I'm just back from a supplier of parts for small assembly machines. They want a small air-driven rotary actuator that turns a shaft 90 degrees and back, to flip, clamp and divert light workpieces. They expect to sell 20,000 a year, mostly as single units sent by parcel to machine builders.

It runs indoors at 5 to 60 °C on filtered air of 0.15 to 0.7 MPa, and nobody will lubricate it. Proof pressure is 1.05 MPa. They need 0.7 N m at 0.5 MPa and 1.0 N m at 0.7 MPa, with a swing in 0.03 to 0.3 s. The swing may never be under 90 degrees, nor over 94 at full pressure. Its own stops must take 0.003 J; heavier loads get outside stops. The shaft carries 24.5 N radially at the middle of its flat and 19.6 N axially.

It has to drop onto existing brackets:
- shaft 6 g6, 18 mm long beyond the pilot, with a flat 10 mm long and 0.5 mm deep
- pilot 14 h9, 1.5 mm high
- four holes on a 36 mm square, M4 threads on one diagonal and M4 clearance on the other
- M4 clearance holes through the sides both ways, 26 mm apart, 4 mm behind the front face
- two M5 air fittings on one side

Keep it within 95 mm overall with the shaft, 50 mm square without fittings, and 200 g.

Users often add two contactless end switches later, each held by one M3 screw. They must be able to set each one from outside. Most returns are cracked rear ends, so nothing behind the mounting block may stick out past its outline, and the rear end must be replaceable without opening the air side.

We machine and assemble air cylinders. One operator builds each unit by hand, and any new tool has to earn its keep on this size alone.

## Design

**Ninety degrees inside a 50 mm square**

The hardest target is torque at 0.5 MPa, because the bracket holes on a 36 mm square crowd whatever makes it.

A rack and pinion comes first to mind. With a 5 mm pinion radius, 1.0 N m is 200 N at the teeth, so a bore near 20 mm. Two 8 mm pistons, 16 mm of rack, 8 mm of stroke and two 4 mm caps make 48 mm across. That just fits, but brings backlash and teeth that take the shock of every stop. A vane in a round chamber drives the shaft directly.

Two vanes would double the torque per length and balance the side load. They also need a second sealed divider and air passages through the hub. Length isn't scarce, so I take one vane.

The chamber is 29 mm in diameter and 18 mm long, on a hub of 10.4 mm. At 0.5 MPa that gives 0.5 × 18 × (14.5² − 5.2²) / 2 = 824 N mm. I estimate seal drag at 0.15 × 810 = 122 N mm, which leaves 0.70 N m. There is no reserve in that, so seal drag is the first thing to measure.

A single vane also pushes sideways on its bearings. With the vane opposite the stopper seal and 0.7 MPa behind it, the force is 0.7 × 18 × 19.7 = 248 N, or 124 N per bearing. The bearings are 6 × 10 × 2.5 and 29.5 mm apart, and the radial load acts 18.25 mm beyond the front one. It adds 24.5 × 47.75 / 29.5 = 40 N. The front bearing then sees 164 N, where lists put the static rating of this size near 220 N. Proof pressure alone gives 186 N, so that test is done with the shaft unloaded.

**A chamber that a lathe can make**

A divider cut in one piece with the body would force me to mill the bore. Instead the chamber is plain and round, and two loose stoppers stand in it on pins in 5 mm pockets. The wide one sits between the ports and divides the chamber. The narrow one ends the swing and lets air past.

I split the chamber at its middle, 9 mm in each body. Each half is then one stepped cup of chamber, 10.4 mm seal bore and bearing seat, turned in one clamping with the same tools. The drawback is that the vane's lips cross the joint. Both mouths therefore have a 0.25 mm lead-in, and the lips rise to a crest there.

Both bodies are 6061-T6, black anodised, with bearing seats, dowel holes, threads and joint faces masked. The front is a slice of extruded 44 mm square. The rear is turned to 42 mm, so M4 cap heads on the 36 mm pattern pass beside it. Two dowels centre the halves and three M4 bolts close them over a film of sealant. Proof pressure parts them with 1.05 × π × 14.75² = 718 N, or 239 N a bolt. At 2.5 N m each bolt clamps with about 2.5 / (0.2 × 0.004) = 3,100 N.

**Keeping two rooms apart**

The vane has to seal at its tip, both ends and round the hub. Separate strips would leak where they meet, so nitrile is moulded in one piece round a steel blade. It has two lips 4 mm apart, one facing each room, so that air presses the loaded lip to the wall. A collar at each end of the hub carries the seal round to the stopper.

Blade and shaft are one forging in 304 stainless. Milling them from bar would turn most of the bar to chips, and a separate blade would need a key. At proof pressure the blade's root sees 1.05 × 18 × 10.3² / 2 = 1,003 N mm. On the 11 mm that is the full 3.4 mm thick, that is 47 MPa, well below 304's yield of about 205 MPa.

The hub's side away from the blade stays bare steel, because the stopper seal slides on it. This seal is a nitrile frame in a groove round the wide stopper. Outside the chamber, each shaft end has an O-ring squeezed from 1.5 to 1.3 mm, then a stainless ring that rests only on the bearing's outer ring.

The stoppers are moulded in PBT with 30% glass. The vane lands on them through a rubber cushion 0.8 mm thick. At 0.7 MPa it leans on a stop with 1,154 / 8.5 = 136 N.

Each M5 port ends in a 1 mm hole. Filling 2.6 cm³ to 0.5 MPa in 0.03 s takes about 0.52 l/s of free air, and the hole passes about 0.75 l/s when choked.

**A rear end that comes off**

A small inductive switch senses steel from only a millimetre or two, so its flag would have to turn in the open. A magnet works through a plastic wall. It sits in a lever on the shaft's rear stub, under a moulded base. Its edge passes about 3.3 mm inside the barrel's outer face, where a switch will lie.

The switch holders slide round a 3.3 mm groove between barrel and end cover. Each is clamped by an M3 screw into an aluminium block behind the groove's lips, and carries a brass M3 insert for the switch. They go all round, down to 40 degrees apart. Left and right are mirrored, which means two moulds.

The base is held by three M3 screws of its own, separate from the body bolts. They stay reachable with the holders as drawn, so base, holders and cover come off as one and the chamber stays shut. The body bolts lie under the base's flange, so nobody opens the air side by mistake.

At 20,000 a year I expect the moulds, the forging dies and the extrusion for the blocks to pay, but I haven't costed them.

**Building it**

The front body stands joint up. Dowels, bearing, back-up ring and O-ring go in, then the greased vane and both stoppers. The rear half follows with its own bearing, ring and O-ring. It meets the dowels about 3 mm before the stopper pins, so the operator isn't aligning both at once. After the bolts the unit can be tested for air. Then come lever, base, blocks, cover, holders and labels.

**Against the note**

- **Size:** met. It is 83.5 mm long against 95 and 44 mm square against 50, and the furthest thing behind the block, the rating label, reaches radius 21.2 mm against the block's 22.
- **Mass:** met by estimate, 170 g against 200, without switches.
- **Bracket, shaft and ports:** met. The shaft is 5.99 × 18 mm, its flat 10 × 0.5, the pilot 13.97 × 1.5, the holes are 36 and 26 mm apart, and both ports are M5. The side holes cross inside the block, so only one pair can be used at a time, and only 0.5 mm of metal separates them from the corner clearance holes. The given pattern fixes that.
- **Torque:** missed from rest by estimate, and to be tested at both pressures. At 0.7 MPa, 1,154 N mm less the same drag leaves 1.03 N m, but drag rises with pressure. From rest I expect twice the running drag, 2 × 122 = 244 N mm, which would leave only 824 − 244 = 580 N mm at 0.5 MPa and at most 910 at 0.7. The chamber must get longer, by an amount worked out from the breakaway drag of a trial vane; beyond 3 mm more, proof pressure would take these bearings past 220 N, so each end would need a second one. The model that follows has neither this nor the swing's correction below, and it can't be released for dies and moulds until it has both.
- **Starting at 0.15 MPa:** to be tested. I expect 247 N mm against 180 of breakaway drag.
- **Swing:** missed as drawn, and to be tested. It is 90 degrees as drawn, and I estimate under 93.5 at full pressure. That leaves moulding scatter no room at the lower limit, where 0.05 mm too much rubber on one cushion takes off 0.05 / 8.5 rad, or 0.3 degrees. The narrow stopper's landing face must therefore sit further back, by an amount worked out from the moulders' tolerances. Only half a degree is free below 94, so the cushions may have to be stiffer, which costs the stops some of the energy they can take.
- **Swing time and 0.003 J:** to be tested.
- **Shaft loads:** the shaft is strong enough, at 24.5 × 18.25 × 32 / (π × 6³) = 21 MPa in bending and about 1,000 × 16 / (π × 6³) = 24 MPa in torsion. Together that is 47 MPa, and even tripled at the sharp shoulder it stays under 205. The 19.6 N axially adds nothing to the bearing's static load, as 0.6 × 164 + 0.5 × 19.6 = 108 N, below 164 N. Bearing life under the vane's side load is to be tested.
- **Proof pressure:** the bolts keep the joint shut, but tightening alone puts 3,100 / 8.78 = 353 MPa on them, more than soft 304 bears. They must be specified as class 80, which the model doesn't do yet. Tightness is to be tested, as the joint's land narrows to about 1.1 mm inside the bolt holes.
- **5 to 60 °C without lubrication:** the materials suit it, as nitrile serves from about −20 to 100 °C and even a plain neodymium magnet up to 80 °C. Grease for life is to be tested.
- **Switches and rear end:** setting from outside and replacement are met. Switching is to be tested with the users' switches, and the rear end's survival in a parcel by drops. For the screw heads to stay inside the block's outline, the switches' tabs may be at most 22 − 20.2 = 1.8 mm thick.
- **Hand assembly:** met in sequence, with no time measured.
- **Tools that earn their keep:** not costed. The nine moulds, the forging dies and the extrusion die need quotes before any is ordered.

One more weak spot is the lever's set screw. It bears inside a resin hub and gets only 0.15 N m. A repairer who uses the torque for a metal hub may crack it. The lever must therefore carry its torque as a moulded mark, which isn't in the model yet.

design.py (build123d, millimetres) builds the pieces and their assembly, and ends with product, the parts list, where each made piece names the folder of its shop programs. Its other words: bodies: what moves as one, the first standing still; joins: how the copies of a body hold; joints: a tree, each at 0 in the pose drawn; holds_by: the pair that keeps a setting, or hand, or load; stops: copies that meet at the end of a range; order: each copy with the way it comes from, and how far; show: about six seconds of the product at work; stands: false if it is held, hung or bolted down; mounted: what a wall, door or bench holds; in_place: wound, tied or threaded where it sits; carries: the load of its use; yearly: how many are made in a year; spec: the ratings, loads, sizes and flows of such a product; drives: what moves each axis; tools: tool points with their payload. Part 1 of 2:

FILE: design.py
"""Pneumatic single-vane rotary actuator, size 20, 90 degrees, free-mount block, with rear switch unit.

Made pieces have z along the shaft. Angles count anticlockwise from +x as seen from the long end, with
the ports at 270. Bodies, shaft, rubber, stoppers and stopper seal have z = 0 at the body joint, which
is the middle of the chamber, and +z toward the long end.
"""

import math
from functools import cache

from build123d import *


# Outside
SQUARE, CORNER_CUT, BLOCK_L = 44, 2.5, 17
OVERALL_L = 64
BODY_D, FRONT_L, REAR_L = 42, 18.5, 16
BOSS_D, BOSS_H, BOSS_UNDER = 14, 1.5, 0.03  # pilot boss, 14 h9 over its anodising, and so turned under size
EDGE, REAR_EDGE = 0.3, 0.2
MOUNT_PITCH, MOUNT_D = 36, 4.5  # ISO 273 clearance for M4 on one diagonal, M4 on the other
SIDE_PITCH, SIDE_BACK = 26, 4
SINK, SIDE_SINK, BOLT_SINK = 0.3, 0.2, 0.1  # countersinks
M3, M4, M5 = 3, 4, 5
CORE_D = {M3: 2.5, M4: 3.3, M5: 4.2}
PITCH = {M3: 0.5, M4: 0.7, M5: 0.8}
DRILL_POINT = 140

# Labels: blank film in one colour each
LABEL_T = 0.2
LABEL_SEAT_D, LABEL_SEAT_BORE = 36, 14.4
RING_LABEL_D, RING_LABEL_BORE = 34.6, 14.8
RATING_W, RATING_ARC, RATING_BACK, RATING_CORNER = 10, 80, 6.3, 1

# Chamber and bearing seats, alike in both bodies
CHAMBER_D, CHAMBER_L, CHAMBER_FILLET = 29, 18, 1.5
SEAL_BORE, SEAT_LEAD = 10.4, 0.4
LEAD, LEAD_L = 0.25, 0.8  # 17 degree lead-in of chamber and seal bore; each mouth is wider than the seals that enter it
BEARING_D, BEARING_W, BEARING_Z = 10, 2.5, 13.5  # miniature ball bearing MR106, 6 x 10 x 2.5
BEARING_PRESS, JOURNAL_PLAY = 0.01, 0.01  # a light press, as so thin a ring needs; the shaft's shoulder shuts it in
END_FLOAT = 0.1  # of the shaft between its bearings, so that the body bolts put no load on them
INNER_RING_D, OUTER_RING_BORE, RING_EDGE = 7.2, 8.6, 0.2
RELIEF_D, RELIEF_H, SHAFT_HOLE = 8.4, 0.3, 6.2
POCKET_D, POCKET_H, PIN_CIRCLE_R = 5, 2, 10.5
WIDE_AT, NARROW_AT = 270, 45
PORT_PITCH, PORT_BACK, PORT_THREAD, PORT_DEPTH, ORIFICE_D = 11, 11.5, 5, 6.5, 1  # M5 x 0.8 air ports, underneath

# Body joint: no gasket; two flat, fine-turned faces, clamped from the bore to the outside over a film of sealant.
# Besides the dowels, only the three body bolts pass through it, into blind holes, and their heads are sealed too
DOWEL_D, DOWEL_L, DOWELS_AT = 3, 10, (10, 170)  # ISO 2338; they centre and clock the rear body, one way only
DOWEL_PRESS, DOWEL_PLAY, DOWEL_DRILL, DOWEL_ROOM = 0.02, 0.03, 2.8, 1

# Bolt circle
BOLT_CIRCLE = 36
BOLTS_AT, LUGS_AT = (90, 210, 330), (30, 150, 270)
NOTCH_W, NOTCH_H, NOTCH_R, NOTCH_FILLET = 8.6, 4.3, 14.5, 3.5
BOLT_HOLE, BOLT_TAP, BOLT_DRILL = 4.2, 9.5, 11  # close holes, since the dowels align them
LUG_TAP, LUG_DRILL = 7, 8.5  # blind M3 holes for the switch base
BOLT_HEAD_D, BOLT_HEAD_H = 6, 4  # small head, flush with the round body
BOLT_L, BOLT_THREAD, BOLT_POINT, BOLT_KEY, BOLT_SOCKET = 20, 12, 0.5, 3, 2.3

# Vane shaft
SHAFT_D, SHAFT_OUT, FLAT_L, FLAT_DEPTH = 6, 18, 10, 0.5  # 6 g6, with a flat for a coupling's set screw
STUB_L, STUB_FLAT_L = 10, 7
STEP_D, STEP_LEAD, STEP_LEAD_L = 7.8, 0.35, 1  # the O-ring's step, whose 19 degree cone starts inside the ring's bore
HUB_D, HUB_L = 8.4, 21
TRACK_D, TRACK_L, TRACK_ARC, TRACK_DRAFT = 10.4, 16, 210, 20  # the hub's bare steel side, on which the stopper seal runs
CENTRE_D, CENTRE_ANGLE = 1.8, 60  # centre holes for turning and grinding
BLADE_R, BLADE_L, BLADE_T, BLADE_CORNER, BLADE_ROOT, FORGE_DRAFT = 13.2, 15.6, 3.4, 1.5, 1, 7
BLADE_RIM_T, BLADE_BEVEL = 1.2, 2.3  # the rim backs the lips, 1.2 from the walls
KEY_HOLE_D, KEY_HOLE_R = 3, 9  # keys the rubber to the blade
SWING = 90  # clockwise from the wide stopper to the narrow one, seen from the long end

# Vane rubber and shaft seals, all NBR of 70 Shore A
LIP_SPREAD, LIP_SQUEEZE, LIP_LAND = 4, 0.2, 0.25  # two lips, one facing each room, whose air presses it to the wall
LIP_OVERALL, LIP_TIP, WAIST_W, WAIST_GAP = 4.5, 0.45, 1.6, 0.3
NECK_T, NECK_START, NECK_END = 3, 0.85, 1.3  # the groove under each lip, measured from the wall
PAD_T, PAD_START = 5, 3.2  # a cushion 0.8 thick on each face, which gives under a degree on a stop
COLLAR_SQUEEZE, COLLAR_BAND, COLLAR_END_D = 0.15, 0.15, 10  # a narrow band in the seal bore's mouth joins the lips to the stopper seal
COLLAR_NOSE, COLLAR_FOOT = 0.15, 0.35  # a 45 degree nose leads the band in; the steep flank under it lets it give, for little drag
ORING_BORE, ORING_CORD = 7.5, 1.5  # lies in the seal bore before the shaft enters it; squeezed 13%
BACKUP_D, BACKUP_BORE, BACKUP_T = 10.2, 8, 0.8

# Stoppers and their seal
DRAFT = 0.6
STOP_END_PLAY, STOP_BACK_PLAY = 0.15, 0.04
STOP_W, STOP_NOSE_R, STOP_NOSE_W, STOP_SHOULDER_R = 9.6, 5.7, 4, 8.7
PIN_D, PIN_H, PIN_LEAD, PIN_CORE_D, STOP_WEB, STOP_WALL = 4.95, 1.8, 0.4, 2.6, 1.6, 1.6
WING_L, WING_ROOT, WING_TIP = 11, 6, 11
BARB_R, BARB_BACK = 12, 2.6
GROOVE_W, GROOVE_H, GROOVE_IN_R, GROOVE_OUT_R, RING_GROOVE_D, LAND_R = 2, 1.3, 7.2, 13.2, 7.6, 12
BACK_GROOVE_W = 2.4  # the chamber wall shuts this groove, so the seal has its room to bulge at the sides
SEAL_W, SEAL_RING_D, SEAL_SQUEEZE, SEAL_BACK_SQUEEZE = 1.6, 6.8, 0.3, 0.2  # the hub's leg is taller than its groove is wide, and can't roll over

# Switch base: z = 0 on the rear body's back
FLANGE_H, WALL = 5, 1.7
LUG_W, LUG_FILLET, LUG_PLAY, LUG_HOLE = 7.2, 2.8, 0.15, 3.3
RECESS_W, RECESS_FLOOR = 7.4, 2
BARREL_D, BARREL_BORE, BARREL_END = 24.4, 21.6, 21
FLOOR_Z = 11.5
LEDGE_W, LEDGE_PLAY = 0.9, 0.15  # keeps a loose fixing block under the groove
TOWER_D, TOWER_END, TOWER_SEAT = 13.6, 25.5, 0.8
POST_D, POST_END, POST_HOLE = 5.8, 16, 2.3
SLOT_W = 3.3  # the groove between barrel and end cover
BASE_SCREW_L = 12  # ISO 7045 M3

RIM_D, RIM_H, RIM_EDGE = 25, 2.8, 0.8
DISH_D, DISH_H = 18, 0.7
COVER_HUB_D, COVER_PLAY, COVER_SINK_D, COVER_SINK_H, COVER_HOLE = 10, 0.3, 7.6, 3.4, 3.2
SERRATIONS, SERRATION_H = 96, 0.15

# Magnet lever: z = 0 at the shoulder of the stub's flat
LEVER_HUB_D, LEVER_PLAY = 14, 0.15  # the hub's ring bears the set screw's thrust
MAGNET_D, MAGNET_L, MAGNET_R, MAGNET_BOSS_D, GLUE_GAP = 4, 5, 7, 6.6, 0.2
MAGNET_AT = 315  # with the vane on the wide stopper; it swings from beside one holder to beside the other
SET_SCREW_L, SET_BOSS_W = 6, 6

# Switch holders and fixing blocks: on +y, z = 0 at the middle of the groove
LEFT_AT = 197
RIGHT_AT = 343  # its mirror image, on the far side of the barrel
HOLDER_R, HOLDER_ARC, HOLDER_UNDER_R, HOLDER_LEAN, HOLDER_EDGE = 20, 32, 15, 5, 0.5
HOLDER_BACK, HOLDER_STEP, HOLDER_FRONT, STEP_Y = 5, 10.5, 17.2, 17.8
SKIRT_R, SKIRT_T, FOOT_L, HOLDER_CORNER, BOSS_PLAY = 13, 1.4, 7, 1.5, 0.4
CLAMP_SINK_D, CLAMP_SEAT, CLAMP_HOLE, CLAMP_SCREW_L = 5.8, 15.6, 3.4, 8
SWITCH_SCREW_Z, SWITCH_SCREW_L = 13.6, 4
INSERT_D, INSERT_L, SWITCH_BOSS_D = 4, 4, 7  # brass heat-set insert M3
HOLLOW_W, HOLLOW_L, HOLLOW_Z = 4.4, 5, 7
INDEX_W, INDEX_H = 0.6, 0.3
DIMPLE_D, DIMPLE_H, DIMPLE_R, DIMPLE_BACK = 1.4, 0.2, 16.5, 2.8  # in the flank above the skirt
FIX_UNDER, FIX_SHOULDER, FIX_ARC, FIX_CROWN_W = 7.1, 9.2, 40, 4.2
PEG_T, PEG_Y, PEG_PLAY = 0.9, 9.5, 0.2
PAN_D, PAN_H = 5.6, 2.4  # ISO 7045 M3

# Worked out
CHAMBER_R, CHAMBER_END = CHAMBER_D / 2, CHAMBER_L / 2
BOLT_R, DOWEL_IN = BOLT_CIRCLE / 2, DOWEL_L / 2
LIP_X = math.sqrt(CHAMBER_R ** 2 - (LIP_SPREAD / 2) ** 2)
BLOCK_Z = FRONT_L - BLOCK_L
SIDE_Z, PORT_Z = FRONT_L - SIDE_BACK, FRONT_L - PORT_BACK
SEAT_D, SEAT_Z, JOURNAL_D = BEARING_D - BEARING_PRESS, BEARING_Z + BEARING_W, SHAFT_D - JOURNAL_PLAY
NOTCH_Z = NOTCH_H - REAR_L
TIP_Z, STUB_Z = FRONT_L + BOSS_H + SHAFT_OUT, -REAR_L - STUB_L
FLAT_X = SHAFT_D / 2 - FLAT_DEPTH
CENTRE_H = CENTRE_D / 2 / math.tan(math.radians(CENTRE_ANGLE / 2))
SHOULDER_Z = BEARING_Z - END_FLOAT / 2
ORING_Z = (HUB_L / 2 + BEARING_Z - BACKUP_T) / 2
STOP_END = CHAMBER_END - STOP_END_PLAY
GROOVE_Z = STOP_END - GROOVE_H
UNIT_L = OVERALL_L - FRONT_L - REAR_L
SLOT_Z = BARREL_END + SLOT_W / 2
LEDGE_Z = SLOT_Z - FOOT_L / 2 - LEDGE_PLAY
SLOPE = math.tan(math.radians(DRAFT))
BASE = (Align.CENTER, Align.CENTER, Align.MIN)
HANGING = (Align.CENTER, Align.CENTER, Align.MAX)


def polar(radius, angle):
    return radius * math.cos(math.radians(angle)), radius * math.sin(math.radians(angle))


HALF, SHORT = SQUARE / 2, SQUARE / 2 - CORNER_CUT
BLOCK_OUTLINE = [(-HALF, SHORT), (-SHORT, HALF), (SHORT, HALF), (HALF, SHORT), (HALF, -SHORT), (SHORT, -HALF), (-SHORT, -HALF), (-HALF, -SHORT)]
PLAIN_CORNERS = [(k * MOUNT_PITCH / 2, k * MOUNT_PITCH / 2) for k in (1, -1)]
TAPPED_CORNERS = [(-x, y) for x, y in PLAIN_CORNERS]
BOLT_SPOTS = [polar(BOLT_R, a) for a in BOLTS_AT]
LUG_SPOTS = [polar(BOLT_R, a) for a in LUGS_AT]
DOWEL_SPOTS = [polar(BOLT_R, a) for a in DOWELS_AT]
POCKET_SPOTS = [polar(PIN_CIRCLE_R, a) for a in (WIDE_AT, NARROW_AT)]
MAGNET_SPOT = polar(MAGNET_R, MAGNET_AT)

# The cup that both bodies have, as (r, z) or (r, z, fillet), from the joint face to the bearing's shoulder
MOUTH = [(CHAMBER_R + LEAD, 0), (CHAMBER_R, LEAD_L)]
CUP = [
    (CHAMBER_R, CHAMBER_END, CHAMBER_FILLET),
    (SEAL_BORE / 2 + LEAD, CHAMBER_END),
    (SEAL_BORE / 2, CHAMBER_END + LEAD_L),
    (SEAL_BORE / 2, BEARING_Z),
    (SEAT_D / 2, BEARING_Z + SEAT_LEAD),
    (SEAT_D / 2, SEAT_Z),
    (RELIEF_D / 2, SEAT_Z),
]
RELIEF = [(RELIEF_D / 2, SEAT_Z + RELIEF_H), (SHAFT_HOLE / 2, SEAT_Z + RELIEF_H)]
POCKET = [(0, 1), (POCKET_D / 2 + EDGE + 0.1, 1), (POCKET_D / 2 + EDGE + 0.1, 0.1), (POCKET_D / 2, -EDGE), (POCKET_D / 2, -POCKET_H), (0, -POCKET_H)]

# The vane rubber's collar, from the end of the track outward
COLLAR_R = SEAL_BORE / 2 + LEAD + COLLAR_SQUEEZE
BAND_END_R = COLLAR_R - COLLAR_BAND * LEAD / LEAD_L
COLLAR = [
    (TRACK_D / 2, CHAMBER_END - 0.5),
    (COLLAR_R, CHAMBER_END - 0.05),
    (COLLAR_R, CHAMBER_END),
    (BAND_END_R, CHAMBER_END + COLLAR_BAND),
    (BAND_END_R - COLLAR_NOSE, CHAMBER_END + COLLAR_BAND + COLLAR_NOSE),
    (COLLAR_END_D / 2, CHAMBER_END + COLLAR_FOOT),
    (COLLAR_END_D / 2, HUB_L / 2),
]


def boss(face):
    """The pilot boss on a face at that z, from its top inward."""
    r = (BOSS_D - BOSS_UNDER) / 2
    return [(r - EDGE, face + BOSS_H), (r, face + BOSS_H - EDGE), (r, face)]


def journal(end):
    """One end of the shaft, from its tip at that z to the hub."""
    return [(JOURNAL_D / 2 - EDGE, end), (JOURNAL_D / 2, end - EDGE), (JOURNAL_D / 2, SHOULDER_Z), (STEP_D / 2 - STEP_LEAD, SHOULDER_Z),
            (STEP_D / 2, SHOULDER_Z - STEP_LEAD_L), (STEP_D / 2, HUB_L / 2), (HUB_D / 2, HUB_L / 2)]


def behind(corners):
    """The same corners on the other side of the body joint."""
    return [(r, -z, *rest) for r, z, *rest in corners]


def outline(corners, plane=Plane.XZ):
    """A sketch through corners (u, v) or (u, v, fillet); on XZ it is a section to revolve."""
    points = [tuple(c[:2]) for c in corners]
    clockwise = sum(a[0] * b[1] - a[1] * b[0] for a, b in zip(points, points[1:] + points[:1])) < 0
    with BuildSketch(plane) as sketch:
        Polygon(*(points[::-1] if clockwise else points), align=None)
        for u, v, radius in (c for c in corners if len(c) == 3):
            fillet(sketch.vertices().sort_by_distance((u, v, 0))[0], radius)
    return sketch.sketch


def both_sides(corners):
    """A half outline and its mirror image about x = 0."""
    return [*corners, *[(-u, *rest) for u, *rest in reversed(corners)]]


def tongue(root, width, corner):
    """A radial strip along +x with rounded inner corners, from that radius to beyond the round body."""
    return [(root, -width / 2, corner), (BODY_D / 2 + 2, -width / 2), (BODY_D / 2 + 2, width / 2), (root, width / 2, corner)]


def blind_tap(d, thread, drill, sink=SINK):
    """Section of a countersunk tapped hole from z = 0 down, with the drill's point."""
    r, point = CORE_D[d] / 2, CORE_D[d] / 2 / math.tan(math.radians(DRILL_POINT / 2))
    return [(0, 0), (d / 2 + sink, 0), (d / 2, -sink), (d / 2, -thread), (r, -thread), (r, -drill), (0, -drill - point)]


def dowel_hole(d, depth):
    """Section of a countersunk hole from z = 0 down, reamed to that depth, with the drill's end beyond."""
    r, point = DOWEL_DRILL / 2, DOWEL_DRILL / 2 / math.tan(math.radians(DRILL_POINT / 2))
    return [(0, 0), (d / 2 + SINK, 0), (d / 2, -SINK), (d / 2, -depth), (r, -depth), (r, -depth - DOWEL_ROOM), (0, -depth - DOWEL_ROOM - point)]


def through_hole(d, length, sink=SINK):
    """Section of a through hole from z = 0 down, countersunk at both mouths."""
    return [(0, 0), (d / 2 + sink, 0), (d / 2, -sink), (d / 2, sink - length), (d / 2 + sink, -length), (0, -length)]


def bore(corners, at, inward):
    """Cuts a hole of that section into the piece being built."""
    section = Plane(origin=at, z_dir=-Vector(inward)).location * outline(corners)
    revolve(section, Axis(at, inward), mode=Mode.SUBTRACT)


@cache
def make_front_body():
    with BuildPart() as body:
        extrude(outline(BLOCK_OUTLINE, Plane.XY.offset(BLOCK_Z)), BLOCK_L)
        chamfer(body.edges().group_by(Axis.Z)[-1], EDGE)
        Cylinder(BODY_D / 2, BLOCK_Z, align=BASE)
        revolve(outline([(0, FRONT_L + BOSS_H), *boss(FRONT_L), (0, FRONT_L)]))
        with BuildSketch(Plane.XY.offset(FRONT_L)):
            Circle(LABEL_SEAT_D / 2)
            Circle(LABEL_SEAT_BORE / 2, mode=Mode.SUBTRACT)
        extrude(amount=-LABEL_T, mode=Mode.SUBTRACT)
        revolve(outline([(0, 0), *MOUTH, *CUP, *RELIEF, (SHAFT_HOLE / 2, FRONT_L + BOSS_H), (0, FRONT_L + BOSS_H)]), mode=Mode.SUBTRACT)
        for x, y in POCKET_SPOTS:
            bore(POCKET, (x, y, CHAMBER_END), (0, 0, 1))
        for x, y in DOWEL_SPOTS:
            bore(dowel_hole(DOWEL_D - DOWEL_PRESS, DOWEL_IN), (x, y, 0), (0, 0, 1))
        for x, y in BOLT_SPOTS:
            bore(blind_tap(M4, BOLT_TAP, BOLT_DRILL, BOLT_SINK), (x, y, 0), (0, 0, 1))
        for d, spots in ((MOUNT_D, PLAIN_CORNERS), (M4, TAPPED_CORNERS)):
            for x, y in spots:
                bore(through_hole(d, BLOCK_L), (x, y, FRONT_L), (0, 0, -1))
        for side in (1, -1):
            bore(through_hole(MOUNT_D, SQUARE, SIDE_SINK), (side * SIDE_PITCH / 2, HALF, SIDE_Z), (0, -1, 0))
            bore(through_hole(MOUNT_D, SQUARE, SIDE_SINK), (HALF, side * SIDE_PITCH / 2, SIDE_Z), (-1, 0, 0))
            bore(blind_tap(M5, PORT_THREAD, PORT_DEPTH, BOLT_SINK), (side * PORT_PITCH / 2, -HALF, PORT_Z), (0, 1, 0))
            with Locations(Location((side * PORT_PITCH / 2, -HALF, PORT_Z), (-90, 0, 0))):
                Cylinder(ORIFICE_D / 2, HALF / 2, align=BASE, mode=Mode.SUBTRACT)
    return body.part


@cache
def make_rear_body():
    with BuildPart() as body:
        revolve(outline(behind([*MOUTH, *CUP, *RELIEF, (SHAFT_HOLE / 2, REAR_L + BOSS_H), *boss(REAR_L),
                                (BODY_D / 2 - REAR_EDGE, REAR_L), (BODY_D / 2, REAR_L - REAR_EDGE), (BODY_D / 2, 0)])))
        for x, y in POCKET_SPOTS:
            bore(POCKET, (x, y, -CHAMBER_END), (0, 0, -1))
        for x, y in DOWEL_SPOTS:
            bore(dowel_hole(DOWEL_D + DOWEL_PLAY, DOWEL_IN + DOWEL_ROOM), (x, y, 0), (0, 0, -1))
        for angle in BOLTS_AT + LUGS_AT:
            extrude(outline(tongue(NOTCH_R, NOTCH_W, NOTCH_FILLET), Plane.XY.rotated((0, 0, angle)).offset(NOTCH_Z)), -NOTCH_H, mode=Mode.SUBTRACT)
        with Locations(*BOLT_SPOTS):
            Cylinder(BOLT_HOLE / 2, REAR_L, align=HANGING, mode=Mode.SUBTRACT)
        for x, y in LUG_SPOTS:
            bore(blind_tap(M3, LUG_TAP, LUG_DRILL), (x, y, NOTCH_Z), (0, 0, 1))
    return body.part


def plate(radius, length, corner):
    """One layer of the vane in the XZ plane, from the axis out along -x."""
    return [(0, -length / 2), (0, length / 2), (-radius, length / 2, corner), (-radius, -length / 2, corner)]


def bevelled_plate(thickness, rim_t, rim, face):
    """The two sloping sides of a layer of the vane: from the rim's outline and thickness up to the face's."""
    with BuildPart() as sides:
        loft([outline(rim, Plane.XZ.offset(rim_t / 2)), outline(face, Plane.XZ.offset(thickness / 2))], ruled=True)
        mirror(about=Plane.XZ)
    return sides.part


def track(profile):
    """The hub's raised side, opposite the blade: that profile, revolved and ended by two drafted flanks."""
    x, y = polar(TRACK_D / 2, TRACK_ARC / 2)
    lean = math.tan(math.radians(TRACK_DRAFT))
    with BuildPart() as side:
        revolve(outline([*profile, *behind(profile)[::-1]]))
        extrude(outline([(x - y * lean, 0), (x + y * lean, 2 * y), (TRACK_D, 2 * y), (TRACK_D, -2 * y), (x + y * lean, -2 * y)], Plane.XY), HUB_L, both=True, mode=Mode.INTERSECT)
    return side.part


def blade():
    """The steel blade and the hub that it grows from, as forged."""
    lean = BLADE_RIM_T / 2 * math.tan(math.radians(FORGE_DRAFT))
    rim, face = (plate(BLADE_R - inset, BLADE_L - 2 * inset, corner) for inset, corner in ((lean, BLADE_CORNER - lean), (BLADE_BEVEL, BLADE_CORNER)))
    with BuildPart() as forged:
        extrude(outline(plate(BLADE_R, BLADE_L, BLADE_CORNER)), BLADE_RIM_T / 2, both=True, taper=FORGE_DRAFT)
        add(bevelled_plate(BLADE_T, BLADE_RIM_T, rim, face))
        Cylinder(HUB_D / 2, HUB_L)
        fillet(forged.edges().filter_by(Axis.Z).filter_by(lambda edge: abs(edge.center().Z) < 0.1 and -HUB_D / 2 < edge.center().X < -1), BLADE_ROOT)
    return forged.part


@cache
def make_vane_shaft():
    with BuildPart() as shaft:
        add(blade())
        add(track([(0, TRACK_L / 2), (TRACK_D / 2, TRACK_L / 2)]))
        long_end, stub = ([(0, end - CENTRE_H), (CENTRE_D / 2, end), *journal(end)] for end in (TIP_Z, -STUB_Z))
        revolve(outline([*long_end, *behind(stub)[::-1]]))
        with BuildSketch(Plane.XZ):
            with Locations((-KEY_HOLE_R, 0)):
                Circle(KEY_HOLE_D / 2)
        extrude(amount=BLADE_T, both=True, mode=Mode.SUBTRACT)
        for start, length in ((TIP_Z - FLAT_L, FLAT_L), (STUB_Z, STUB_FLAT_L)):
            with Locations((-FLAT_X, 0, start)):
                Box(SHAFT_D, SHAFT_D, length, align=(Align.MAX, Align.CENTER, Align.MIN), mode=Mode.SUBTRACT)
    return shaft.part


def inside_walls(gap, corner):
    """A layer of the vane whose edge keeps that gap to the walls."""
    return plate(LIP_X - gap, CHAMBER_L - 2 * gap, corner)


@cache
def make_vane_rubber():
    """Twin sealing lips, stop cushions and two collars, vulcanised on the shaft; the hub's track stays bare."""
    # Half the lips' section, as (across the vane, into the wall)
    lip = [(WAIST_W / 2, -WAIST_GAP), ((LIP_SPREAD - LIP_LAND) / 2, LIP_SQUEEZE), ((LIP_SPREAD + LIP_LAND) / 2, LIP_SQUEEZE),
           (LIP_OVERALL / 2, 0), (LIP_OVERALL / 2, -LIP_TIP), (NECK_T / 2, -NECK_START)]
    # They follow the walls, and rise to a crest where the bodies' lead-ins meet.
    wall = [(0, CHAMBER_END), (-LIP_X, CHAMBER_END, CHAMBER_FILLET), (-LIP_X, LEAD_L)]
    path = Wire(outline([*wall, (-LIP_X - LEAD, 0), *behind(wall)[::-1]]).edges().sort_by(Axis.X)[:-1])
    with BuildPart() as rubber:
        sweep(outline(both_sides(lip), Plane.YZ.shift_origin((0, 0, CHAMBER_END))), path, transition=Transition.RIGHT)
        extrude(outline(inside_walls(LIP_TIP, CHAMBER_FILLET - LIP_TIP)), NECK_T / 2, both=True)
        add(bevelled_plate(PAD_T, NECK_T, inside_walls(NECK_END, 1), inside_walls(PAD_START, 1)))
        revolve(outline([*COLLAR, (0, HUB_L / 2), (0, -HUB_L / 2), *behind(COLLAR)[::-1]]))
        add(make_vane_shaft(), mode=Mode.SUBTRACT)
    return rubber.part


def within_chamber(corners):
    """A stopper's section, with its back on the chamber wall."""
    with BuildSketch() as sketch:
        add(outline(both_sides(corners), Plane.XY))
        Circle(CHAMBER_R - STOP_BACK_PLAY, mode=Mode.INTERSECT)
    return sketch.sketch


def stopper(wing, hollows=()):
    """A stopper on -y: a post with a pin at each end and a seal groove all round, and the wings that the vane lands on."""
    nose = [(STOP_NOSE_W / 2, -STOP_NOSE_R), (STOP_W / 2, -STOP_SHOULDER_R)]
    with BuildPart() as half:
        extrude(within_chamber([*nose, (STOP_W / 2, -CHAMBER_D)]), GROOVE_Z, taper=DRAFT)
        extrude(within_chamber([nose[0], *wing]), WING_L / 2, taper=DRAFT)
        for hollow in hollows:
            extrude(outline(hollow, Plane.XY.offset(WING_L / 2)), (STOP_WEB - WING_L) / 2, taper=1, mode=Mode.SUBTRACT)
            fillet(half.edges(Select.LAST).filter_by_position(Axis.Z, 0.1, STOP_WEB), 0.4)
        with BuildSketch(Plane.XY.offset(GROOVE_Z)):
            add(outline(both_sides([*nose, (STOP_W / 2, -LAND_R)]), Plane.XY))
            offset(amount=-0.1, kind=Kind.INTERSECTION)
            with Locations((0, -PIN_CIRCLE_R - 2)):
                SlotCenterToCenter(4, RING_GROOVE_D, rotation=90, mode=Mode.SUBTRACT)
            Rectangle(GROOVE_W + 0.2, CHAMBER_D, mode=Mode.SUBTRACT)
        extrude(amount=GROOVE_H)
        for start, end, width in ((0, GROOVE_IN_R, GROOVE_W), (GROOVE_OUT_R, CHAMBER_D, BACK_GROOVE_W)):
            groove = both_sides([(width / 2 + 0.05, -start), (width / 2 + 0.05, -end)])
            extrude(outline(groove, Plane.XY.offset(GROOVE_Z)), -GROOVE_Z, taper=DRAFT, mode=Mode.SUBTRACT)
        with Locations((0, -PIN_CIRCLE_R, GROOVE_Z)):
            Cylinder(PIN_D / 2, GROOVE_H + PIN_H, align=BASE)
        chamfer(half.edges().group_by(Axis.Z)[-1], PIN_LEAD)
        with BuildSketch():
            with Locations((0, -PIN_CIRCLE_R)):
                Circle(PIN_CORE_D / 2)
        extrude(amount=STOP_END + PIN_H, taper=-DRAFT, mode=Mode.SUBTRACT)
        mirror(about=Plane.XY)
    return half.part


@cache
def make_wide_stopper():
    inner, face, tip = STOP_W / 2 + 0.2, -PAD_T / 2 - STOP_WALL, WING_TIP - STOP_WALL
    back = [-math.sqrt((CHAMBER_R - STOP_WALL) ** 2 - x ** 2) for x in (tip, inner)]
    hollow = [(inner, face - STOP_WALL, 0.6), (inner + STOP_WALL, face, 0.6), (tip, face, 0.6), (tip, back[0], 0.6), (inner, back[1], 0.6)]
    return stopper([(WING_ROOT, -PAD_T / 2), (WING_TIP, -PAD_T / 2), (WING_TIP, -CHAMBER_D)], [hollow, both_sides(hollow)[len(hollow):]])


@cache
def make_narrow_stopper():
    along, across = Vector(*polar(1, -45)), Vector(*polar(1, -135))
    root, tip, barb = (along * r + across * t for r, t in ((WING_ROOT, PAD_T / 2), (BARB_R, PAD_T / 2), (BARB_R, PAD_T / 2 + BARB_BACK)))
    return stopper([(root.X, root.Y), (tip.X, tip.Y), (barb.X, barb.Y), (barb.X, -CHAMBER_D)])


@cache
def make_stopper_seal():
    """A crowned frame that presses on hub, chamber wall and end walls, with a ring round each pin of the stopper."""
    hub, wall, end, corner = TRACK_D / 2 - SEAL_SQUEEZE, CHAMBER_R + SEAL_BACK_SQUEEZE, CHAMBER_END + SEAL_SQUEEZE, CHAMBER_FILLET + SEAL_BACK_SQUEEZE
    back = wall + LEAD + 0.1
    room = [(0, end), (wall, end, corner), (wall, LEAD_L)]
    collar = [(0, end + 1), (COLLAR_R - SEAL_SQUEEZE, end + 1), (COLLAR_R - SEAL_SQUEEZE, COLLAR[1][1]), (hub - SEAL_SQUEEZE, TRACK_L / 2)]
    with BuildPart() as seal:
        with BuildSketch():
            with Locations((0, -(hub + back) / 2)):
                SlotOverall(back - hub, SEAL_W, rotation=90)
        extrude(amount=end + 1, both=True)
        with Locations((0, -(GROOVE_IN_R + GROOVE_OUT_R) / 2)):
            Box(GROOVE_W, GROOVE_OUT_R - GROOVE_IN_R, 2 * GROOVE_Z, mode=Mode.SUBTRACT)
        revolve(outline([*collar, *behind(collar)[::-1]]), mode=Mode.SUBTRACT)
        for z, align in ((GROOVE_Z, BASE), (-GROOVE_Z, HANGING)):
            with Locations((0, -PIN_CIRCLE_R, z)):
                Cylinder(SEAL_RING_D / 2, 2 * GROOVE_H, align=align)
                Cylinder(PIN_D / 2, 2 * GROOVE_H, align=align, mode=Mode.SUBTRACT)
        revolve(outline([*room, (wall + LEAD, 0), *behind(room)[::-1]]), mode=Mode.INTERSECT)
    return seal.part


@cache
def make_backup_ring():
    with BuildPart() as ring:
        with BuildSketch():
            Circle(BACKUP_D / 2)
            Circle(BACKUP_BORE / 2, mode=Mode.SUBTRACT)
        extrude(amount=BACKUP_T)
    return ring.part


@cache
def make_body_bolt():
    with BuildPart() as bolt:
        r = BOLT_HEAD_D / 2
        revolve(outline([(0, -BOLT_L), (M4 / 2 - BOLT_POINT, -BOLT_L), (M4 / 2, BOLT_POINT - BOLT_L), (M4 / 2, 0), (r, 0, 0.2), (r, BOLT_HEAD_H, 0.4), (0, BOLT_HEAD_H)]))
        with BuildSketch(Plane.XY.offset(BOLT_HEAD_H)):
            RegularPolygon(BOLT_KEY / 2, 6, major_radius=False)
        extrude(amount=-BOLT_SOCKET, mode=Mode.SUBTRACT)
    return bolt.part


@cache
def make_switch_base():
    """Flange with three lugs, barrel with a ledge for the fixing blocks, and inside it the closed tower over the magnet lever."""
    barrel, inside, tower = BARREL_D / 2, BARREL_BORE / 2, TOWER_D / 2
    floor, seat, roof = FLOOR_Z + WALL, TOWER_END - TOWER_SEAT, TOWER_END - TOWER_SEAT - WALL
    cup = (COVER_HUB_D + COVER_PLAY) / 2
    with BuildPart() as base:
        revolve(outline(behind([
            (inside + FLOOR_Z * SLOPE, 0), (BODY_D / 2, 0), (BODY_D / 2 - FLANGE_H * SLOPE, FLANGE_H, 0.4),
            (barrel + (BARREL_END - FLANGE_H) * SLOPE, FLANGE_H, 0.4), (barrel, BARREL_END), (inside, BARREL_END),
            (inside - (BARREL_END - LEDGE_Z) * SLOPE, LEDGE_Z), (inside - LEDGE_W, LEDGE_Z),
            (inside - LEDGE_W - (LEDGE_Z - floor) * SLOPE, floor, 0.5), (tower + (TOWER_END - floor) * SLOPE, floor, 0.5),
            (tower, TOWER_END, 0.3), (cup + 0.2, TOWER_END), (cup, TOWER_END - EDGE), (cup, seat),
            (POST_HOLE / 2 + 0.4, seat), (POST_HOLE / 2, seat - 0.4), (POST_HOLE / 2, POST_END), (POST_D / 2, POST_END),
            (POST_D / 2 + (roof - POST_END) * SLOPE, roof, 0.4), (tower - WALL, roof, 0.4),
            (tower - WALL + (roof - FLOOR_Z) * SLOPE, FLOOR_Z, 0.5), (inside, FLOOR_Z, 0.5),
        ])))
        with BuildSketch() as hollow:
            Circle(BODY_D / 2 - WALL)
            for angle in LUGS_AT:
                add(outline(tongue(NOTCH_R - WALL, RECESS_W + 2 * WALL, LUG_FILLET + WALL), Plane.XY).rotate(Axis.Z, angle), mode=Mode.SUBTRACT)
            fillet(hollow.vertices().group_by(lambda v: round(math.hypot(v.X, v.Y), 2))[-1], 0.8)
        extrude(amount=WALL - FLANGE_H, taper=1, mode=Mode.SUBTRACT)
        fillet(base.faces().filter_by(Axis.Z).filter_by_position(Axis.Z, WALL - FLANGE_H - 0.1, WALL - FLANGE_H + 0.1)[0].outer_wire().edges(), 0.5)
        for angle in LUGS_AT:
            turned = Plane.XY.rotated((0, 0, angle))
            with BuildSketch(turned):
                add(outline(tongue(NOTCH_R + LUG_PLAY, LUG_W, LUG_FILLET), Plane.XY))
                Circle(BODY_D / 2, mode=Mode.INTERSECT)
            extrude(amount=NOTCH_H, taper=DRAFT)
            extrude(outline(tongue(NOTCH_R, RECESS_W, LUG_FILLET), turned.offset(-FLANGE_H)), FLANGE_H - RECESS_FLOOR, taper=1, mode=Mode.SUBTRACT)
        with Locations(*LUG_SPOTS):
            Cylinder(LUG_HOLE / 2, 2 * FLANGE_H, mode=Mode.SUBTRACT)
    return base.part


@cache
def make_end_cover():
    rim, lip, hub = RIM_D / 2, UNIT_L - BARREL_END - SLOT_W, UNIT_L - TOWER_END + TOWER_SEAT
    with BuildPart() as cover:
        revolve(outline([
            (COVER_HOLE / 2, COVER_SINK_H), (COVER_SINK_D / 2 - 0.05, COVER_SINK_H), (COVER_SINK_D / 2, DISH_H), (DISH_D / 2 - 0.1, DISH_H), (DISH_D / 2, 0),
            (rim - RIM_EDGE, 0), (rim, RIM_EDGE), (rim, RIM_H), (BARREL_D / 2, RIM_H), (BARREL_D / 2, lip), (BARREL_BORE / 2, lip),
            (BARREL_BORE / 2, RIM_H), (COVER_HUB_D / 2, RIM_H, 0.4),
            (COVER_HUB_D / 2, hub - 0.2), (COVER_HUB_D / 2 - 0.2, hub), (COVER_HOLE / 2, hub),
        ]))
        # One vee of the serration runs over the rim's face, round its chamfer and along its side.
        slant, h = math.tan(math.radians(22.5)), SERRATION_H
        track = [((DISH_D / 2 - 0.5, 0), (0, 1)), ((rim - RIM_EDGE, 0), (-slant, 1)), ((rim, RIM_EDGE), (-1, slant)), ((rim, RIM_H + 0.01), (-1, 0))]
        vees = [Face(Wire.make_polygon([(r + h * u, 0, z + h * v), (r - h * u, 3 * h, z - h * v), (r - h * u, -3 * h, z - h * v)])) for (r, z), (u, v) in track]
        vee = loft(vees, ruled=True, mode=Mode.PRIVATE)
        with PolarLocations(0, SERRATIONS):
            add(vee, mode=Mode.SUBTRACT)
    return cover.part


@cache
def make_magnet_lever(screw_hole=M3):
    with BuildPart() as lever:
        with BuildSketch() as plan:
            Circle(LEVER_HUB_D / 2)
            with Locations(MAGNET_SPOT):
                Circle(MAGNET_BOSS_D / 2)
            Rectangle(FLAT_X + SET_SCREW_L, SET_BOSS_W, align=(Align.MAX, Align.CENTER))
            fillet(plan.vertices().filter_by(lambda v: abs(v.Y) > 1 and v.X < MAGNET_R), 0.6)
        extrude(amount=-STUB_FLAT_L, taper=DRAFT)
        with BuildSketch():
            Circle((SHAFT_D + LEVER_PLAY) / 2)
            with Locations((-FLAT_X - LEVER_PLAY / 2, 0)):
                Rectangle(SHAFT_D, SHAFT_D, align=(Align.MAX, Align.CENTER), mode=Mode.SUBTRACT)
        extrude(amount=-STUB_FLAT_L, mode=Mode.SUBTRACT)
        chamfer(lever.faces().sort_by(Axis.Z)[-1].inner_wires()[0].edges().filter_by(GeomType.CIRCLE), EDGE)
        r = (MAGNET_D + GLUE_GAP) / 2
        bore([(0, 0), (r + 0.2, 0), (r, -EDGE), (r, -MAGNET_L), (0, -MAGNET_L)], (*MAGNET_SPOT, -STUB_FLAT_L), (0, 0, 1))
        with BuildSketch(Plane.YZ):
            with Locations((0, -STUB_FLAT_L / 2)):
                Circle(screw_hole / 2)
        extrude(amount=-FLAT_X - SET_SCREW_L, mode=Mode.SUBTRACT)
    return lever.part


def upward(y, z=0):
    """A plane square to the holder's radius, at that height: its x is the holder's, its normal +y."""
    return Plane(origin=(0, y, z), x_dir=(1, 0, 0), z_dir=(0, 1, 0))


@cache
def make_left_holder():
    """A sector that a screw clamps across the groove; the switch's tab is screwed on its front step."""
    wedge = [(0, 0), polar(2 * HOLDER_R, 90 - HOLDER_ARC / 2), polar(2 * HOLDER_R, 90 + HOLDER_ARC / 2)]
    width = STEP_Y * math.tan(math.radians(HOLDER_ARC / 2))
    with BuildPart() as holder:
        extrude(outline(both_sides([(width, HOLDER_BACK, HOLDER_CORNER), (width, -HOLDER_STEP)]), upward(STEP_Y)), HOLDER_R - STEP_Y + 1, taper=HOLDER_LEAN)
        Cylinder(HOLDER_R, 2 * HOLDER_R, mode=Mode.INTERSECT)
        fillet(holder.faces().sort_by(Axis.Y)[-1].edges().filter_by(lambda edge: edge.center().Z < HOLDER_STEP - 1), HOLDER_EDGE)
        extrude(outline(both_sides([(width, HOLDER_BACK, HOLDER_CORNER), (width, -HOLDER_FRONT)]), upward(STEP_Y)), PEG_Y - STEP_Y, taper=DRAFT)
        Cylinder(HOLDER_UNDER_R, 2 * HOLDER_R, mode=Mode.SUBTRACT)
        x, y = polar(SKIRT_R, 90 - HOLDER_ARC / 2)
        skirt = [(x - SKIRT_T, y), (width, y), (width, HOLDER_UNDER_R), (x - SKIRT_T - 0.1, HOLDER_UNDER_R)]
        extrude(outline(skirt, Plane.XY), SWITCH_SCREW_Z)
        with BuildSketch(upward(HOLDER_UNDER_R + 0.5)):
            Rectangle(2 * width, FOOT_L)
            with Locations((0, -SWITCH_SCREW_Z)):
                Circle(SWITCH_BOSS_D / 2)
        extrude(amount=-5, taper=1)
        extrude(outline(wedge, Plane.XY), HOLDER_R, both=True, mode=Mode.INTERSECT)
        # The foot lies on the cover's lip and on the barrel, whose draft it follows; the insert's boss clears the barrel.
        seat, clear = BARREL_D / 2, BARREL_D / 2 + BOSS_PLAY
        revolve(outline([(0, -FOOT_L), (seat, -FOOT_L), (seat, SLOT_W / 2), (seat + (FOOT_L - SLOT_W / 2) * SLOPE, FOOT_L),
                         (clear, FOOT_L), (clear, HOLDER_R), (0, HOLDER_R)]), mode=Mode.SUBTRACT)
        # Two pegs ride in the groove and straddle the fixing block's crown.
        with BuildSketch(upward(BARREL_D / 2)):
            with GridLocations(FIX_CROWN_W + 2 * PEG_PLAY + PEG_T, 0, 2, 1):
                Rectangle(PEG_T, SLOT_W - 2 * PEG_PLAY)
        extrude(amount=PEG_Y - BARREL_D / 2)
        with BuildSketch(upward(BARREL_D / 2, HOLLOW_Z)):
            with Locations((-0.3, 0)):
                RectangleRounded(HOLLOW_W, HOLLOW_L, 0.8)
        extrude(amount=STEP_Y + 0.4 - BARREL_D / 2, taper=1, mode=Mode.SUBTRACT)
        fillet(holder.faces().filter_by(Axis.Y).sort_by(Axis.Y)[-1].edges(), 0.5)
        depth, r = HOLDER_R - CLAMP_SEAT, CLAMP_SINK_D / 2
        bore([(0, 0), (r + depth * SLOPE, 0), (r, -depth), (CLAMP_HOLE / 2, -depth), (CLAMP_HOLE / 2, -HOLDER_R), (0, -HOLDER_R)], (0, HOLDER_R, 0), (0, -1, 0))
        with BuildSketch(upward(STEP_Y, SWITCH_SCREW_Z)):
            Circle(INSERT_D / 2)
        extrude(amount=-STEP_Y, mode=Mode.SUBTRACT)
        flank = 90 - HOLDER_ARC / 2
        bore([(0, 0), (DIMPLE_D / 2, 0), (DIMPLE_D / 2 - 2 * DIMPLE_H, -DIMPLE_H), (0, -DIMPLE_H)], (*polar(DIMPLE_R, flank), -DIMPLE_BACK), (*polar(1, flank + 90), 0))
        index = both_sides([(INDEX_W, HOLDER_BACK + INDEX_H), (0.05, HOLDER_BACK - INDEX_H)])
        extrude(outline(index, upward(HOLDER_R)), HOLDER_UNDER_R - HOLDER_R - 1, mode=Mode.SUBTRACT)
    return holder.part


@cache
def make_right_holder():
    with BuildPart() as holder:
        add(make_left_holder())
        mirror(about=Plane.YZ, mode=Mode.REPLACE)
    return holder.part


def fixing_section():
    """The extruded section: a wedge with a crown that bears on the groove's lips from inside."""
    spread = math.tan(math.radians(FIX_ARC / 2))
    half = [(FIX_UNDER * spread, FIX_UNDER, 0.4), (FIX_SHOULDER * spread, FIX_SHOULDER, 0.4), (FIX_CROWN_W / 2, FIX_SHOULDER), (FIX_CROWN_W / 2, BARREL_BORE)]
    with BuildSketch() as sketch:
        add(outline(both_sides(half), Plane.XY))
        Circle(BARREL_BORE / 2, mode=Mode.INTERSECT)
    return sketch.sketch


@cache
def make_fixing_block():
    with BuildPart() as block:
        extrude(fixing_section(), FOOT_L / 2, both=True)
        with BuildSketch(upward(0)):
            Circle(M3 / 2)
        extrude(amount=BARREL_BORE, mode=Mode.SUBTRACT)
    return block.part


@cache
def make_ring_label():
    with BuildPart() as label:
        with BuildSketch():
            Circle(RING_LABEL_D / 2)
            Circle(RING_LABEL_BORE / 2, mode=Mode.SUBTRACT)
        extrude(amount=LABEL_T)
    return label.part


@cache
def make_rating_label():
    with BuildPart() as label:
        with BuildSketch(Plane.XZ.rotated((0, 0, 90 - RATING_ARC / 2))):
            with Locations((BODY_D / 2, 0)):
                Rectangle(LABEL_T, RATING_W, align=(Align.MIN, Align.CENTER))
        revolve(revolution_arc=RATING_ARC)
        fillet(label.edges().filter_by(lambda edge: edge.length < 2 * LABEL_T), RATING_CORNER)
    return label.part


def make_bearing_ring(inside, outside):
    with BuildPart() as ring:
        with BuildSketch():
            Circle(outside / 2)
            Circle(inside / 2, mode=Mode.SUBTRACT)
        extrude(amount=BEARING_W)
        chamfer(ring.edges().filter_by(GeomType.CIRCLE).filter_by(lambda edge: round(2 * edge.radius, 2) in (SHAFT_D, BEARING_D)), RING_EDGE)
    return ring.part


def make_o_ring():
    with BuildPart() as ring:
        Torus((ORING_BORE + ORING_CORD) / 2, ORING_CORD / 2)
    return ring.part


def make_dowel():
    with BuildPart() as dowel:
        Cylinder(DOWEL_D / 2, DOWEL_L, align=BASE)
        chamfer(dowel.edges().filter_by(GeomType.CIRCLE), EDGE)
    return dowel.part


def make_magnet():
    with BuildPart() as magnet:
        Cylinder(MAGNET_D / 2, MAGNET_L, align=BASE)
        chamfer(magnet.edges().filter_by(GeomType.CIRCLE), 0.15)
    return magnet.part


def make_insert():
    with BuildPart() as insert:
        with BuildSketch():
            Circle(INSERT_D / 2)
            Circle(M3 / 2, mode=Mode.SUBTRACT)
        extrude(amount=-INSERT_L)
    return insert.part


def make_pan_screw(d, length, head_d=PAN_D, head_h=PAN_H, point=(0.35, 0.35)):
    """A pan-head screw with a cross recess; point: how much the tip narrows, and over what length."""
    with BuildPart() as screw:
        revolve(outline([(0, -length), (d / 2 - point[0], -length), (d / 2, point[1] - length), (d / 2, 0), (head_d / 2, 0), (head_d / 2, head_h, 1.3), (0, head_h)]))
        for plane in (Plane.XZ, Plane.YZ):
            extrude(outline(both_sides([(1.5, head_h), (0.5, head_h - 1.5)]), plane), 0.35, both=True, mode=Mode.SUBTRACT)
    return screw.part


def make_set_screw():
    with BuildPart() as screw:
        revolve(outline([(0, 0), (M3 / 2, 0), (M3 / 2, 0.35 - SET_SCREW_L), (M3 / 2 - 0.35, -SET_SCREW_L), (0, -SET_SCREW_L)]))
        with BuildSketch():
            RegularPolygon(0.75, 6, major_radius=False)
        extrude(amount=-2, mode=Mode.SUBTRACT)
    return screw.part

# Places: the block stands on its port face, with the long end toward +x and the front face at x = 0
JOINT = Location(Plane(origin=(-FRONT_L, 0, HALF), x_dir=(0, 1, 0), z_dir=(1, 0, 0)))
UNIT = JOINT * Pos(0, 0, -REAR_L)
LEVER = JOINT * Pos(0, 0, STUB_Z + STUB_FLAT_L)
LEFT, RIGHT = (UNIT * Pos(0, 0, -SLOT_Z) * Rot(0, 0, angle - 90) for angle in (LEFT_AT, RIGHT_AT))
ENDS = (JOINT, JOINT * Rot(180, 0, 0))
FROM_BEHIND, FROM_OUTSIDE = Rot(180, 0, 0), Rot(-90, 0, 0)

if __name__ == "__main__":
    outer_ring, inner_ring = make_bearing_ring(OUTER_RING_BORE, BEARING_D), make_bearing_ring(SHAFT_D, INNER_RING_D)
    o_ring = make_o_ring()
    base_screw = make_pan_screw(M3, BASE_SCREW_L)
    clamp_screw, switch_screw = make_pan_screw(M3, CLAMP_SCREW_L), make_pan_screw(M3, SWITCH_SCREW_L)
    cover_screw = make_pan_screw(2.9, 9.5, 5.5, point=(1.15, 2.3))
    assembly = Compound(children=[
        JOINT * make_front_body(),  # Front body-1
        JOINT * make_rear_body(),  # Rear body-1
        JOINT * make_vane_shaft(),  # Vane shaft-1
        JOINT * make_vane_rubber(),  # Vane rubber-1
        JOINT * Rot(0, 0, WIDE_AT + 90) * make_wide_stopper(),  # Wide stopper-1
        JOINT * Rot(0, 0, WIDE_AT + 90) * make_stopper_seal(),  # Stopper seal-1
        JOINT * Rot(0, 0, NARROW_AT + 90) * make_narrow_stopper(),  # Narrow stopper-1
        *[end * Pos(0, 0, BEARING_Z) * outer_ring for end in ENDS],  # Bearing outer ring
        *[end * Pos(0, 0, BEARING_Z) * inner_ring for end in ENDS],  # Bearing inner ring
        *[end * Pos(0, 0, BEARING_Z - BACKUP_T) * make_backup_ring() for end in ENDS],  # Back-up ring
        *[end * Pos(0, 0, ORING_Z) * o_ring for end in ENDS],  # Shaft O-ring
        *[JOINT * Pos(x, y, DOWEL_IN - DOWEL_L) * make_dowel() for x, y in DOWEL_SPOTS],  # Dowel
        *[JOINT * Pos(x, y, NOTCH_Z) * FROM_BEHIND * make_body_bolt() for x, y in BOLT_SPOTS],  # Body bolt
        LEVER * make_magnet_lever(),  # Magnet lever-1
        LEVER * Pos(*MAGNET_SPOT, -STUB_FLAT_L) * make_magnet(),  # Magnet-1
        LEVER * Pos(-FLAT_X - SET_SCREW_L, 0, -STUB_FLAT_L / 2) * Rot(0, -90, 0) * make_set_screw(),  # Lever set screw-1
        UNIT * make_switch_base(),  # Switch base-1
        *[UNIT * Pos(x, y, -RECESS_FLOOR) * FROM_BEHIND * base_screw for x, y in LUG_SPOTS],  # Base screw
        UNIT * Pos(0, 0, -UNIT_L) * make_end_cover(),  # End cover-1
        UNIT * Pos(0, 0, COVER_SINK_H - UNIT_L) * FROM_BEHIND * cover_screw,  # Cover screw-1
        LEFT * make_left_holder(),  # Left switch holder-1
        RIGHT * make_right_holder(),  # Right switch holder-1
        *[place * make_fixing_block() for place in (LEFT, RIGHT)],  # Fixing block
        *[place * Pos(0, CLAMP_SEAT, 0) * FROM_OUTSIDE * clamp_screw for place in (LEFT, RIGHT)],  # Holder screw
        *[place * Pos(0, STEP_Y, SWITCH_SCREW_Z) * FROM_OUTSIDE * make_insert() for place in (LEFT, RIGHT)],  # Holder insert
        *[place * Pos(0, STEP_Y, SWITCH_SCREW_Z) * FROM_OUTSIDE * switch_screw for place in (LEFT, RIGHT)],  # Switch screw
        JOINT * Pos(0, 0, FRONT_L - LABEL_T) * make_ring_label(),  # Ring label-1
        JOINT * Pos(0, 0, -RATING_BACK) * make_rating_label(),  # Rating label-1
    ])


def spot(x, y, z):
    """A point of the bodies, in the product's frame."""
    return list((JOINT * Pos(x, y, z)).position)


def outward(angle):
    return [0, *polar(1, angle)]


def thread(male, d, start, end):
    return {"male": male, "d": d, "pitch": PITCH[d], "from": list(start), "to": list(end)}


FRONT, BACK = [1, 0, 0], [-1, 0, 0]
AXIS = spot(0, 0, 0)
RESIN = {"material": "PBT-GF30", "finish": "#1e1d20 plastic"}
ANODISED = {"material": "aluminium 6061-T6", "finish": "black anodised"}
NITRILE = {"material": "rubber NBR", "finish": "black rubber"}
BEARING = {"bought": "miniature ball bearing MR106 6x10x2.5", "material": "bearing steel 100Cr6", "finish": "steel"}
HOLDER_GAP = RIGHT_AT - LEFT_AT - FIX_ARC
HOLDER_RUN = 360 - 2 * FIX_ARC - HOLDER_GAP

# Supply: filtered air, 0.15 to 0.7 MPa, from an outside 5/2 valve with two meter-out throttles to ports A (-y) and B (+y).
# Grease: lithium-soap grease NLGI 2 for nitrile, 0.3 g for life, on chamber walls, lips, collars, track, stopper seal and O-rings.
# Torque at 0.5 MPa: 0.5 x 18 x (14.5^2 - 5.2^2) / 2 = 824 N mm. Contact force x radius is 280 (lips) + 200 (collars) + 160 (O-rings)
# + 170 (stopper seal) = 810 N mm, so a greased friction of 0.15 takes 122 and leaves 0.7 N m. At 0.15 MPa, 247 N mm starts it against 0.3 x 600.
# Load: a stop takes 0.003 J. That allows 5.5e-5 kg m2 at 0.3 s a swing and 5.5e-7 at 0.03 s; more needs outside stops or shock absorbers.
# Nothing is electric: the two magnetic switches and their leads are options, and none is fitted.
product = {
    "name": "Pneumatic vane rotary actuator, 90 degrees, with switch unit",
    "yearly": 20000,
    "pieces": {
        "Front body": {"folder": "front_body", **ANODISED, "threads": [thread(False, M4, (x, y, 0), (x, y, BOLT_TAP)) for x, y in BOLT_SPOTS]},
        "Rear body": {"folder": "rear_body", **ANODISED},
        "Vane shaft": {"folder": "vane_shaft", "material": "stainless steel 304", "finish": "stainless steel"},
        "Vane rubber": {"folder": "vane_rubber", **NITRILE},
        "Wide stopper": {"folder": "wide_stopper", "material": "PBT-GF30", "finish": "#d8d2bd plastic"},
        "Narrow stopper": {"folder": "narrow_stopper", "material": "PBT-GF30", "finish": "#d8d2bd plastic"},
        "Stopper seal": {"folder": "stopper_seal", **NITRILE},
        "Back-up ring": {"folder": "backup_ring", "material": "stainless steel 304", "finish": "stainless steel"},
        "Body bolt": {"folder": "body_bolt", "material": "stainless steel 304", "finish": "stainless steel", "threads": [thread(True, M4, (0, 0, -BOLT_L), (0, 0, BOLT_THREAD - BOLT_L))]},
        "Magnet lever": {"folder": "magnet_lever", **RESIN},
        "Switch base": {"folder": "switch_base", **RESIN},
        "End cover": {"folder": "end_cover", **RESIN},
        "Left switch holder": {"folder": "left_holder", **RESIN},
        "Right switch holder": {"folder": "right_holder", **RESIN},
        "Fixing block": {"folder": "fixing_block", "material": "aluminium 6063-T6", "finish": "aluminium"},
        "Ring label": {"folder": "ring_label", "material": "PET", "finish": "#1670b4 plastic"},
        "Rating label": {"folder": "rating_label", "material": "PET", "finish": "#d5ddd2 plastic"},
        "Bearing outer ring": {**BEARING, "grams": 0.35},
        "Bearing inner ring": {**BEARING, "grams": 0.25},
        "Shaft O-ring": {"bought": "ORING 7.5x1.5", **NITRILE},
        "Dowel": {"bought": "ISO2338 3x10", "finish": "stainless steel"},
        "Magnet": {"bought": "MAGNET 4x5"},
        "Lever set screw": {"bought": "ISO4026 M3x6", "finish": "stainless steel"},
        "Base screw": {"bought": "ISO7045 M3x12", "finish": "stainless steel"},
        "Cover screw": {"bought": "TAPPING 2.9x9.5", "finish": "stainless steel"},
        "Holder screw": {"bought": "ISO7045 M3x8", "finish": "stainless steel"},
        "Holder insert": {"bought": "INSERT M3x4"},
        "Switch screw": {"bought": "ISO7045 M3x4", "finish": "stainless steel"},
    },
    "bodies": {
        "housing": ["Front body-1"],
        "rotor": ["Vane shaft-1", "Vane rubber-1", "Bearing inner ring-1", "Bearing inner ring-2", "Magnet lever-1", "Magnet-1", "Lever set screw-1"],
        "left holder": ["Left switch holder-1", "Fixing block-1", "Holder screw-1", "Holder insert-1", "Switch screw-1"],
        "right holder": ["Right switch holder-1", "Fixing block-2", "Holder screw-2", "Holder insert-2", "Switch screw-2"],
    },
    "joins": [
        ["Front body-1", "Rear body-1", "glue"],  # flange sealant that only seals, while the three bolts carry the load
        ["Dowel-1", "Front body-1", "press"],
        ["Dowel-2", "Front body-1", "press"],
        ["Vane rubber-1", "Vane shaft-1", "overmould"],
        ["Bearing outer ring-1", "Front body-1", "press"],
        ["Bearing outer ring-2", "Rear body-1", "press"],
        ["Magnet-1", "Magnet lever-1", "glue"],
        ["Holder insert-1", "Left switch holder-1", "press"],  # both inserts are knurled and melted in
        ["Holder insert-2", "Right switch holder-1", "press"],
        ["Ring label-1", "Front body-1", "glue"],
        ["Rating label-1", "Rear body-1", "glue"],
    ],
    "joints": [  # a holder goes all round the groove; its range ends at the other holder, where that is set now
        {"name": "swing", "type": "hinge", "on": "housing", "moves": "rotor", "at": AXIS, "axis": BACK, "range": [0, SWING]},
        {"name": "left switch setting", "type": "hinge", "on": "housing", "moves": "left holder", "at": AXIS, "axis": FRONT,
         "range": [-HOLDER_RUN, HOLDER_GAP], "holds_by": ["Left switch holder-1", "Switch base-1"]},
        {"name": "right switch setting", "type": "hinge", "on": "housing", "moves": "right holder", "at": AXIS, "axis": FRONT,
         "range": [-HOLDER_GAP, HOLDER_RUN], "holds_by": ["Right switch holder-1", "Switch base-1"]},
    ],
    "stops": [
        {"joint": "swing", "at": 0, "between": ["Vane rubber-1", "Wide stopper-1"]},
        {"joint": "swing", "at": SWING, "between": ["Vane rubber-1", "Narrow stopper-1"]},
        {"joint": "left switch setting", "at": HOLDER_GAP, "between": ["Fixing block-1", "Fixing block-2"]},
        {"joint": "right switch setting", "at": -HOLDER_GAP, "between": ["Fixing block-2", "Fixing block-1"]},
    ],
    "drives": [{"joint": "swing", "by": ["Front body-1", "Vane shaft-1"], "rated": 0.7, "peak": 1.0, "speed": 3000, "brake": False}],  # at 0.5 and 0.7 MPa
    "tools": [{"on": "Vane shaft-1", "at": spot(0, 0, TIP_Z - FLAT_L / 2), "payload_kg": 2.5}],  # the static radial load of 24.5 N, shaft level (19.6 N upright); what it may swing is set by the stops' 0.003 J
    "order": [
        {"put": ["Front body-1"]},
        {"put": ["Dowel-1", "Dowel-2"], "from": BACK, "travel": 12},
        {"put": ["Bearing outer ring-1", "Bearing inner ring-1"], "from": BACK, "travel": 20},
        {"put": ["Back-up ring-1"], "from": BACK, "travel": 20},
        {"put": ["Shaft O-ring-1"], "from": BACK, "travel": 20},  # greased, as are the cup and every seal that follows
        {"group": "vane", "steps": [
            {"put": ["Vane shaft-1"]},
            {"put": ["Vane rubber-1"], "in_place": "poured"},
        ]},
        {"put": ["@vane"], "from": BACK, "travel": 45},  # lips, collars and track greased
        {"group": "sealed stopper", "steps": [
            {"put": ["Wide stopper-1"]},
            {"put": ["Stopper seal-1"], "in_place": "opened"},  # an uncut frame, stretched over the pins
        ]},
        {"put": ["@sealed stopper"], "from": BACK, "travel": 40},
        {"put": ["Narrow stopper-1"], "from": BACK, "travel": 40},
        {"group": "rear half", "steps": [
            {"put": ["Rear body-1"]},
            {"put": ["Bearing outer ring-2", "Bearing inner ring-2"], "from": FRONT, "travel": 20},
            {"put": ["Back-up ring-2"], "from": FRONT, "travel": 20},
            {"put": ["Shaft O-ring-2"], "from": FRONT, "travel": 20},  # greased, with the cup
        ]},
        # Anaerobic sealant is screen-printed 0.01 thick on the joint face; what reaches the air of the bore doesn't cure.
        {"put": ["@rear half"], "from": BACK, "travel": 30},  # the dowels enter 3 mm before the stoppers' pins
        {"put": ["Body bolt-1", "Body bolt-2", "Body bolt-3"], "from": BACK, "travel": 26},  # 2.5 N m, with sealant under the heads
        {"group": "lever", "steps": [{"put": ["Magnet lever-1"]}, {"put": ["Magnet-1"], "from": BACK, "travel": 8}]},
        {"put": ["@lever"], "from": BACK, "travel": 10},
        {"put": ["Lever set screw-1"], "from": outward(180), "travel": 20},  # 0.15 N m, with a thread lock that suits plastics
        {"put": ["Switch base-1"], "from": BACK, "travel": 18},
        {"put": ["Base screw-1", "Base screw-2", "Base screw-3"], "from": BACK, "travel": 40},  # 0.2 N m (21 MPa on the resin), with the same thread lock
        {"put": ["Fixing block-1", "Fixing block-2"], "from": BACK, "travel": 10},  # rear end up: they stand on the barrel's ledge
        {"put": ["End cover-1"], "from": BACK, "travel": 8},
        {"put": ["Cover screw-1"], "from": BACK, "travel": 15},
        {"group": "left side", "steps": [{"put": ["Left switch holder-1"]}, {"put": ["Holder insert-1"], "from": outward(LEFT_AT), "travel": 8}]},
        {"put": ["@left side"], "from": outward(LEFT_AT), "travel": 15},
        {"put": ["Holder screw-1", "Switch screw-1"], "from": outward(LEFT_AT), "travel": 15},
        {"group": "right side", "steps": [{"put": ["Right switch holder-1"]}, {"put": ["Holder insert-2"], "from": outward(RIGHT_AT), "travel": 8}]},
        {"put": ["@right side"], "from": outward(RIGHT_AT), "travel": 15},
